# Crucible with basket heater for vacuum evaporation

## Who needs it and why
Laboratories coat wafers with thin metal films in a vacuum evaporation coater. They need a small crucible with its own electric basket heater, which hangs between the coater's power posts. They change metals often and want to do so without cross-contamination.

## Goals
- Hold 1 ml of molten metal, gold being the heaviest.
- Evaporate zinc, silver, copper, gold, chromium and nickel.
- Keep the melt off the heater.
- Let users keep one crucible for each metal and change it by hand or with tongs, without tools.
- Run coatings of some minutes, and soaks of several hours at reduced power.

## What it must fit
- **Clamps:** two screw clamps on one horizontal line, 100 mm over their outer faces. Each grips the last 12 mm of a lead 1 to 2 mm thick.
- **Supply:** up to 12 V and 100 A, with adjustable current.
- **Room about the clamp line:** 5 mm above, below the shutter; 25 mm below; 25 mm in total across the line.
- **Lid:** some users lay their own loose disc, 16.8 mm in diameter and 1 mm thick, in the mouth. It must lie level with the rim and not slide off.

## Handling and environment
- The empty set should hang within 5 degrees of level while the clamps are still open.
- Chamber pressure is 0.00001 to 0.000001 mbar. Nothing may give off oil or other residues.
- Parts are dried at up to 300 °C before use.
- The set is only heated in vacuum, with the mouth upward.

## Volume
2,000 sets a year. Processes and suppliers are open.

The designer's answer:

## What the brief comes down to

The heaviest charge is 1 ml of gold, 19 g at its solid density. The set itself comes to about 13 g, so the clamps carry 32 g, or 0.31 N. That is little, but the heater carries it while glowing. Heat, electrical clearance and clean materials therefore decide more than strength does.

## Design decisions

**1. The cup rests in a cone of wire.** A cylindrical cup with a 16 mm bore would need only 6 mm of depth for 1.2 ml. But it needs sliding clearance and a shelf under its floor, and a sagging coil could close that clearance and trap it. A cone centres itself, stops itself and follows small changes in the coil. Cup and basket share a half angle of 26 degrees. To lock, the cone would need friction above tan 26° = 0.49. Boron nitride is slippery and stays well below that, so the cup lifts straight out. Gravity is the only fastening.

**2. The cup is hot-pressed boron nitride without boric oxide binder.** It insulates, so it can lie on bare turns without shorting them. It bears 1,850 °C in vacuum for short times and 1,600 °C for hours. A grade with binder would give off boric oxide in the chamber.

**3. The heater is tungsten.** Molybdenum at 1,800 °C has a vapour pressure near that of the chamber and would find its way into the film. Tungsten's is far lower.

**4. Three 0.8 mm wires are twisted into one strand, 1.7 mm across.**
- Each twisted wire is about 370 mm long between the clamps, and the three have 1.51 mm² of section. At 1,800 °C, 59 µΩ·cm × 370 mm / 1.51 mm² gives about 0.15 Ω. Some 9 V then drives 61 A and makes 550 W.
- One 0.8 mm wire alone, untwisted, would have 0.41 Ω. Even 12 V would give only 29 A and 350 W.
- One solid wire of the full section would be 1.4 mm thick. In the last turn, at about R2.4, its skin would stretch 0.7 / 2.4 = 29%. A 0.8 mm wire stretches 0.4 / 2.4 = 17%.
- Three 1.02 mm wires would make a strand of about 2.2 mm, too thick for the clamps.

**5. The turns stay apart.** The basket has 7.25 turns at 2.2 mm pitch. Along the cone the centres lie 2.2 / cos 26° = 2.45 mm apart, which leaves 0.75 mm between strands. The turns cover nearly the whole height of the cup's cone.

**6. Both leads leave at the mouth.** The coil ends at the tip, 16 mm below the mouth lead. A lead going straight out from there would miss the clamp line by that much. Putting both leads at the tip would place the cup above its supports, and it would tip over in open clamps. So the strand ducks 0.5 mm under the last turn, climbs outside the cone and bends out in line with the first lead. The riser clears the turns by 1.5 mm, a little less at its foot. This gap matters because near the mouth the riser and the turns differ by most of the voltage.

**7. The lead line passes 0.5 mm beside the cone's axis.** The riser and the bends shift the centre of mass off the axis. The leads run above it, so the set hangs level.

**8. The cup is sized from the charge outward.**
- The cavity widens from a drilled floor to 16 mm and holds 1.23 ml. A 1 ml charge stays about 1.2 mm below the lid step.
- The cone's wall is about 1.1 mm near the floor and 1.7 mm near the band. The floor is 2 mm thick at its centre.
- A counterbore, 17 mm wide and 1 mm deep, takes the lid. The lid can shift 0.1 mm and still rests on at least 0.3 mm of ledge.
- The rim is 19 mm across, and the whole cup is 18 mm high. Its 2 mm cylindrical band stands clear above the wire for fingers or tongs.

## Making 2,000 sets a year

- **Crucible:** turned dry from hot-pressed rod in one set-up, mouth outward. The cavity is drilled and bored while the rod is solid, then the cone is turned and the cup parted off at the tip. This asks for a wall of at least 1 mm, a 118 degree floor with an R1 blend, and a 0.2 mm chamfer on the rim. The cup is then cleaned of dust, dried and sealed with desiccant.
- **Basket:** one length of strand, coiled and bent hot because cold tungsten would crack at these strains. The bends at the leads are R3. The basket is then stress relieved and cleaned as a whole. An even taper lets the coil unscrew from its mandrel. There are no welds.
- **Bought:** tungsten strand on a spool, with a 9 mm right-hand lay, and boron nitride rod.

## Assembly and first use

1. Inspect the basket for split wires and the cup for chips.
2. Check the gaps between turns and the cold resistance, about 0.014 Ω.
3. Lower the cup into the basket without force, and pack the set dry.
4. At the coater, lift the cup out, clamp both leads and outgas the empty basket.
5. Seat the cup, load the charge and pump down.

## Check against the brief

| Target | Verdict |
|---|---|
| 1 ml of melt | Met: 1.23 ml below the lid step |
| Melt kept off the heater | Met while the cup is whole |
| Six metals | Missed for nickel. The charge should reach about 1,200 °C at full power without heat shields, and nickel melts at 1,455 °C. Zinc, silver and copper should run; gold and chromium will be slow. All to be tested. A heat shield must be added round the basket before release, clear of the bare turns, and the 61 A and 51 A settings lowered by test so that the wire gets no hotter. The model still has no heat shield. Whether it lets nickel evaporate with the wire at 1,800 °C has to be worked out first |
| Cup changed without tools | Met when new: loose cone, 2 mm band free. To be tested after firing, since the wire and the cup's seat react above 1,600 °C. A cup for each metal keeps the melts apart; what the shared basket carries over is to be tested too |
| Coatings of minutes | To be tested at 1,800 °C wire temperature |
| Soaks of hours | Partly missed. Current must stay at or below 51 A to hold the wire near 1,600 °C. The charge then reaches only about 1,000 °C, too cool to melt copper or gold. The same shield must lift it above copper's melting point, 1,085 °C, with the wire no hotter |
| Clamps | Met: 1.7 mm strand, leads in line, 100 mm over the ends, over 30 mm straight on each |
| 12 V, 100 A | Met: about 9 V and 61 A hot. The supply must ramp, since 100 A flows at only 1.4 V when cold |
| Room | Met without the heat shield: rim 3 mm above the clamp line, basket less than 20 mm below it, about 21 mm across. That leaves about 2 mm on each side for the shield and its gap to the turns; its fit is still to be checked |
| Lid | Met: level with the rim and held by the counterbore |
| Level within 5 degrees | To be tested; estimated at 1.5 degrees |
| Vacuum and drying | Drying met: 300 °C, where the cup bears 900 °C in air and tungsten about 400 °C. Vacuum not shown at full power, when the cup's seat gives off nitrogen: that gas load must be worked out against the chamber's pump, and outgassing tested |

**Load on the leads.** The coil is much softer than the leads, so each lead works nearly as a cantilever from its clamp. The moment is 0.16 N × 38 mm = 6 N·mm. Three separate 0.8 mm wires have a section modulus of 0.15 mm³, which gives 40 MPa at the cool end. The hot coil will still creep, and its life has to be tested.

**Weak spots still open**
- Fired tungsten is brittle. Misaligned clamps can crack a lead, and a sagging basket must be replaced before its turns touch. How far the clamps may be out of line, and at what gap a basket is scrapped, must be settled before release.
- Above 1,600 °C the cup's seat slowly gives off nitrogen and borides the wire. That is why full power is for minutes only. How many coatings basket and cup then last must be worked out; if too few, the wire must run cooler.
- The set has no fuse or thermostat. The supply alone limits the temperature. The buyer has yet to say whether its current limit can be locked; if not, the circuit needs an overcurrent trip.
- The hot bending, above all the last turn, must be proved on a first piece.

design.py (build123d, millimetres) builds the pieces and their assembly, and ends with product, the parts list, where each made piece names the folder of its shop programs. Its other words: bodies: what moves as one, the first standing still; joints: a tree, each at 0 in the pose drawn; stops: copies that meet at the end of a range; order: each copy with the way it comes from, and how far; show: about six seconds of the product at work; comes_out: pulls right out; part_of: the larger machine; yearly: how many are made in a year; spec: the ratings, loads, sizes and flows of such a product.

FILE: design.py
"""Boron nitride crucible in a stranded tungsten basket heater."""
from math import asin, atan2, cos, degrees, hypot, radians, tan

from build123d import *


# Stock strand, right-hand lay
WIRE_D = 0.8
WIRES = 3
LAY = 9
LAY_R = 0.45  # from the strand's middle to each wire's
SECTIONS_PER_LAY = 15
STRAND_R = LAY_R + WIRE_D / 2

# Basket, on the strand's centre line: axis Z, smallest turn at z = 0, leads along Y
TAPER = 26  # half angle of basket and crucible alike
TURNS = 7.25
PITCH = 2.2
TIP_R = 2.2
SPAN = 100  # the leads are in line, so that the clamps do not strain the brittle wire
LEAD_X = -0.5  # over the centre of mass, so that the basket hangs level in open clamps
BEND_R = 3
ENTRY = 20  # degrees of the top turn that the lead's bend takes up
RISER_GAP = 1.5  # keeps the riser from shorting the turns
APEX_DIP = 0.5  # the strand ducks under the last turn on its way to the riser
SLOPE = tan(radians(TAPER))
SLANT = 1 / cos(radians(TAPER))
LEAD_Z = TURNS * PITCH
MOUTH_R = TIP_R + LEAD_Z * SLOPE
KNEE_Y = MOUTH_R + (2 * STRAND_R + RISER_GAP) * SLANT

# Crucible for a charge of 1 ml: axis Z, tip at z = 0
RIM_D = 19  # wider than the basket's mouth, so that the band stands clear for fingers or tongs
CUP_H = 18
BAND_H = 2
RIM_CHAMFER = 0.2
FOOT_ROUND = 1
STEP_D = 17
STEP_DEPTH = 1
CAVITY_D = 16
FLOOR_T = 2
FLOOR_D = 4.2
FLOOR_ANGLE = 118  # a drill's point
FLOOR_ROUND = 1
BAND_Z = CUP_H - BAND_H
STEP_Z = CUP_H - STEP_DEPTH
FLOOR_Z = FLOOR_T + FLOOR_D / 2 / tan(radians(FLOOR_ANGLE / 2))
FOOT_R = RIM_D / 2 - BAND_Z * SLOPE

SEAT_Z = (FOOT_R + STRAND_R * SLANT - TIP_R) / SLOPE
DRAWN_OUT = 3
ROLL = degrees(atan2(-LEAD_X, SPAN / 2) + asin(MOUTH_R / hypot(LEAD_X, SPAN / 2)))
LYING = Pos(0, 0, STRAND_R + TIP_R / SLANT) * Rot(0, 90 - TAPER, 0) * Rot(0, 0, -ROLL)


def coil_point(angle):
    """The strand's middle, so many degrees down the right-handed cone from the mouth."""
    z = LEAD_Z - PITCH * angle / 360
    return Vector(0, -TIP_R - z * SLOPE, z).rotate(Axis.Z, -angle)


def strand_line():
    """Mouth lead, coil in thirds of a turn, riser and apex lead: straights and arcs that meet on their tangents."""
    start = coil_point(ENTRY)
    way = coil_point(ENTRY + 1) - coil_point(ENTRY - 1)
    elbow = (LEAD_X, start.Y + (LEAD_X - start.X) * way.Y / way.X, LEAD_Z)
    apex = coil_point(360 * TURNS) - (0, 0, APEX_DIP)
    knee = (LEAD_X, KNEE_Y, LEAD_Z)
    with BuildLine() as strand:
        run = FilletPolyline((LEAD_X, -SPAN / 2, LEAD_Z), elbow, start, radius=BEND_R)
        for end in [*map(coil_point, range(90, round(360 * TURNS), 120)), apex]:
            run = TangentArc(run @ 1, end, tangent=run % 1)
        foot = Plane(knee, z_dir=(0, 1, -SLOPE)).intersect(Axis(apex, run % 1))
        FilletPolyline(apex, foot, knee, (LEAD_X, SPAN / 2, LEAD_Z), radius=BEND_R)
    return strand.wire()


def lay_planes():
    """Planes across the strand, which turn once about it in each lay."""
    strand = strand_line()
    steps = SECTIONS_PER_LAY * round(strand.length / LAY)
    across = Vector(0, 0, 1)
    for at in (k / steps for k in range(steps + 1)):
        way = strand % at
        across = (across - way * across.dot(way)).rotate(Axis((0, 0, 0), way), 360 / SECTIONS_PER_LAY).normalized()
        yield Plane(strand @ at, x_dir=across, z_dir=way)


def make_basket():
    with BuildSketch() as wires:
        with PolarLocations(LAY_R, WIRES):
            Circle(WIRE_D / 2)
        Circle(LAY_R)  # the chinks where the wires touch are drawn full
    with BuildPart() as basket:
        loft([plane * wires.face() for plane in lay_planes()])
    return basket.part


def cavity_section():
    with BuildSketch() as cavity:
        Polygon((0, FLOOR_T), (FLOOR_D / 2, FLOOR_Z), (CAVITY_D / 2, STEP_Z), (0, STEP_Z), align=None)
        fillet(cavity.vertices().sort_by(Axis.Y)[1], FLOOR_ROUND)
    return cavity.sketch


def make_crucible():
    with BuildPart() as crucible:
        with BuildSketch(Plane.XZ):
            Polygon((0, 0), (FOOT_R, 0), (RIM_D / 2, BAND_Z), (RIM_D / 2, CUP_H), (0, CUP_H), align=None)
        revolve(axis=Axis.Z)
        chamfer(crucible.edges().sort_by(Axis.Z)[-1], RIM_CHAMFER)
        fillet(crucible.edges().sort_by(Axis.Z)[0], FOOT_ROUND)
        with Locations((0, 0, CUP_H)):
            Hole(STEP_D / 2, STEP_DEPTH)
        revolve(Plane.XZ * cavity_section(), axis=Axis.Z, mode=Mode.SUBTRACT)
    return crucible.part


if __name__ == "__main__":
    assembly = Compound(children=[
        LYING * make_basket(),  # Basket-1
        Pos(DRAWN_OUT, 0, 0) * LYING * Pos(0, 0, SEAT_Z) * make_crucible(),  # Crucible-1
    ])

LEAD_ENDS = [Axis((LEAD_X, side * SPAN / 2, LEAD_Z), (0, side, 0)).located(LYING) for side in (-1, 1)]
product = {
    "name": "Boron nitride crucible with tungsten basket heater",
    "yearly": 2000,
    "part_of": "vacuum evaporation coater",
    "pieces": {
        "Basket": {"folder": "basket", "material": "tungsten", "finish": "tungsten"},
        # Hot-pressed, 99.5% pure, no boric oxide binder: good to 1,850 C in vacuum, which covers the wire it lies on; 900 C in air
        "Crucible": {"folder": "crucible", "material": "ceramic BN", "finish": "white ceramic"},
    },
    "bodies": {"basket": ["Basket-1"], "crucible": ["Crucible-1"]},
    # The cup has no guide: in use it stands mouth up, rests in the basket by its weight and lifts straight out
    "joints": [{"name": "draw", "type": "slide", "on": "basket", "moves": "crucible", "at": LYING.position, "axis": [1, 0, 0],
                "range": [-DRAWN_OUT, CUP_H], "comes_out": True}],
    "stops": [{"joint": "draw", "at": -DRAWN_OUT, "between": ["Crucible-1", "Basket-1"]}],
    "order": [
        {"put": ["Basket-1"]},
        {"put": ["Crucible-1"], "from": [1, 0, 0], "travel": 2 * CUP_H},
    ],
    "show": [
        {"move": {"draw": CUP_H}, "seconds": 2},
        {"move": {"draw": -DRAWN_OUT}, "seconds": 2},
        {"light": True, "seconds": 2},
    ],
    # The coater's supply and two post clamps, each on the last 12 mm of a lead, close the circuit: 0.014 ohm cold, 0.15 ohm hot.
    # Full power, for the minutes of a coating: 9 V, 61 A, wire at 1,800 C, charge at about 1,200 C.
    # Soaks and long runs: 51 A at most (6.7 V, 340 W), which keeps the wire and the cup's seat at 1,600 C, where little nitrogen comes off.
    # range_c is what the cup bears for hours, not what the charge reaches. The supply ramps and limits the current; the set has no fuse.
    "spec": {"mates": [["Basket-1", "power post clamp", end.position, end.direction] for end in LEAD_ENDS],
             "vacuum": ["Basket-1", "Crucible-1"], "mbar": 1e-6, "bake_c": 300, "wetted": ["Crucible-1"], "range_c": [20, 1600],
             "volts": 9, "watts": 550, "hot": {"Basket-1": 1800}, "grams": 13},
}
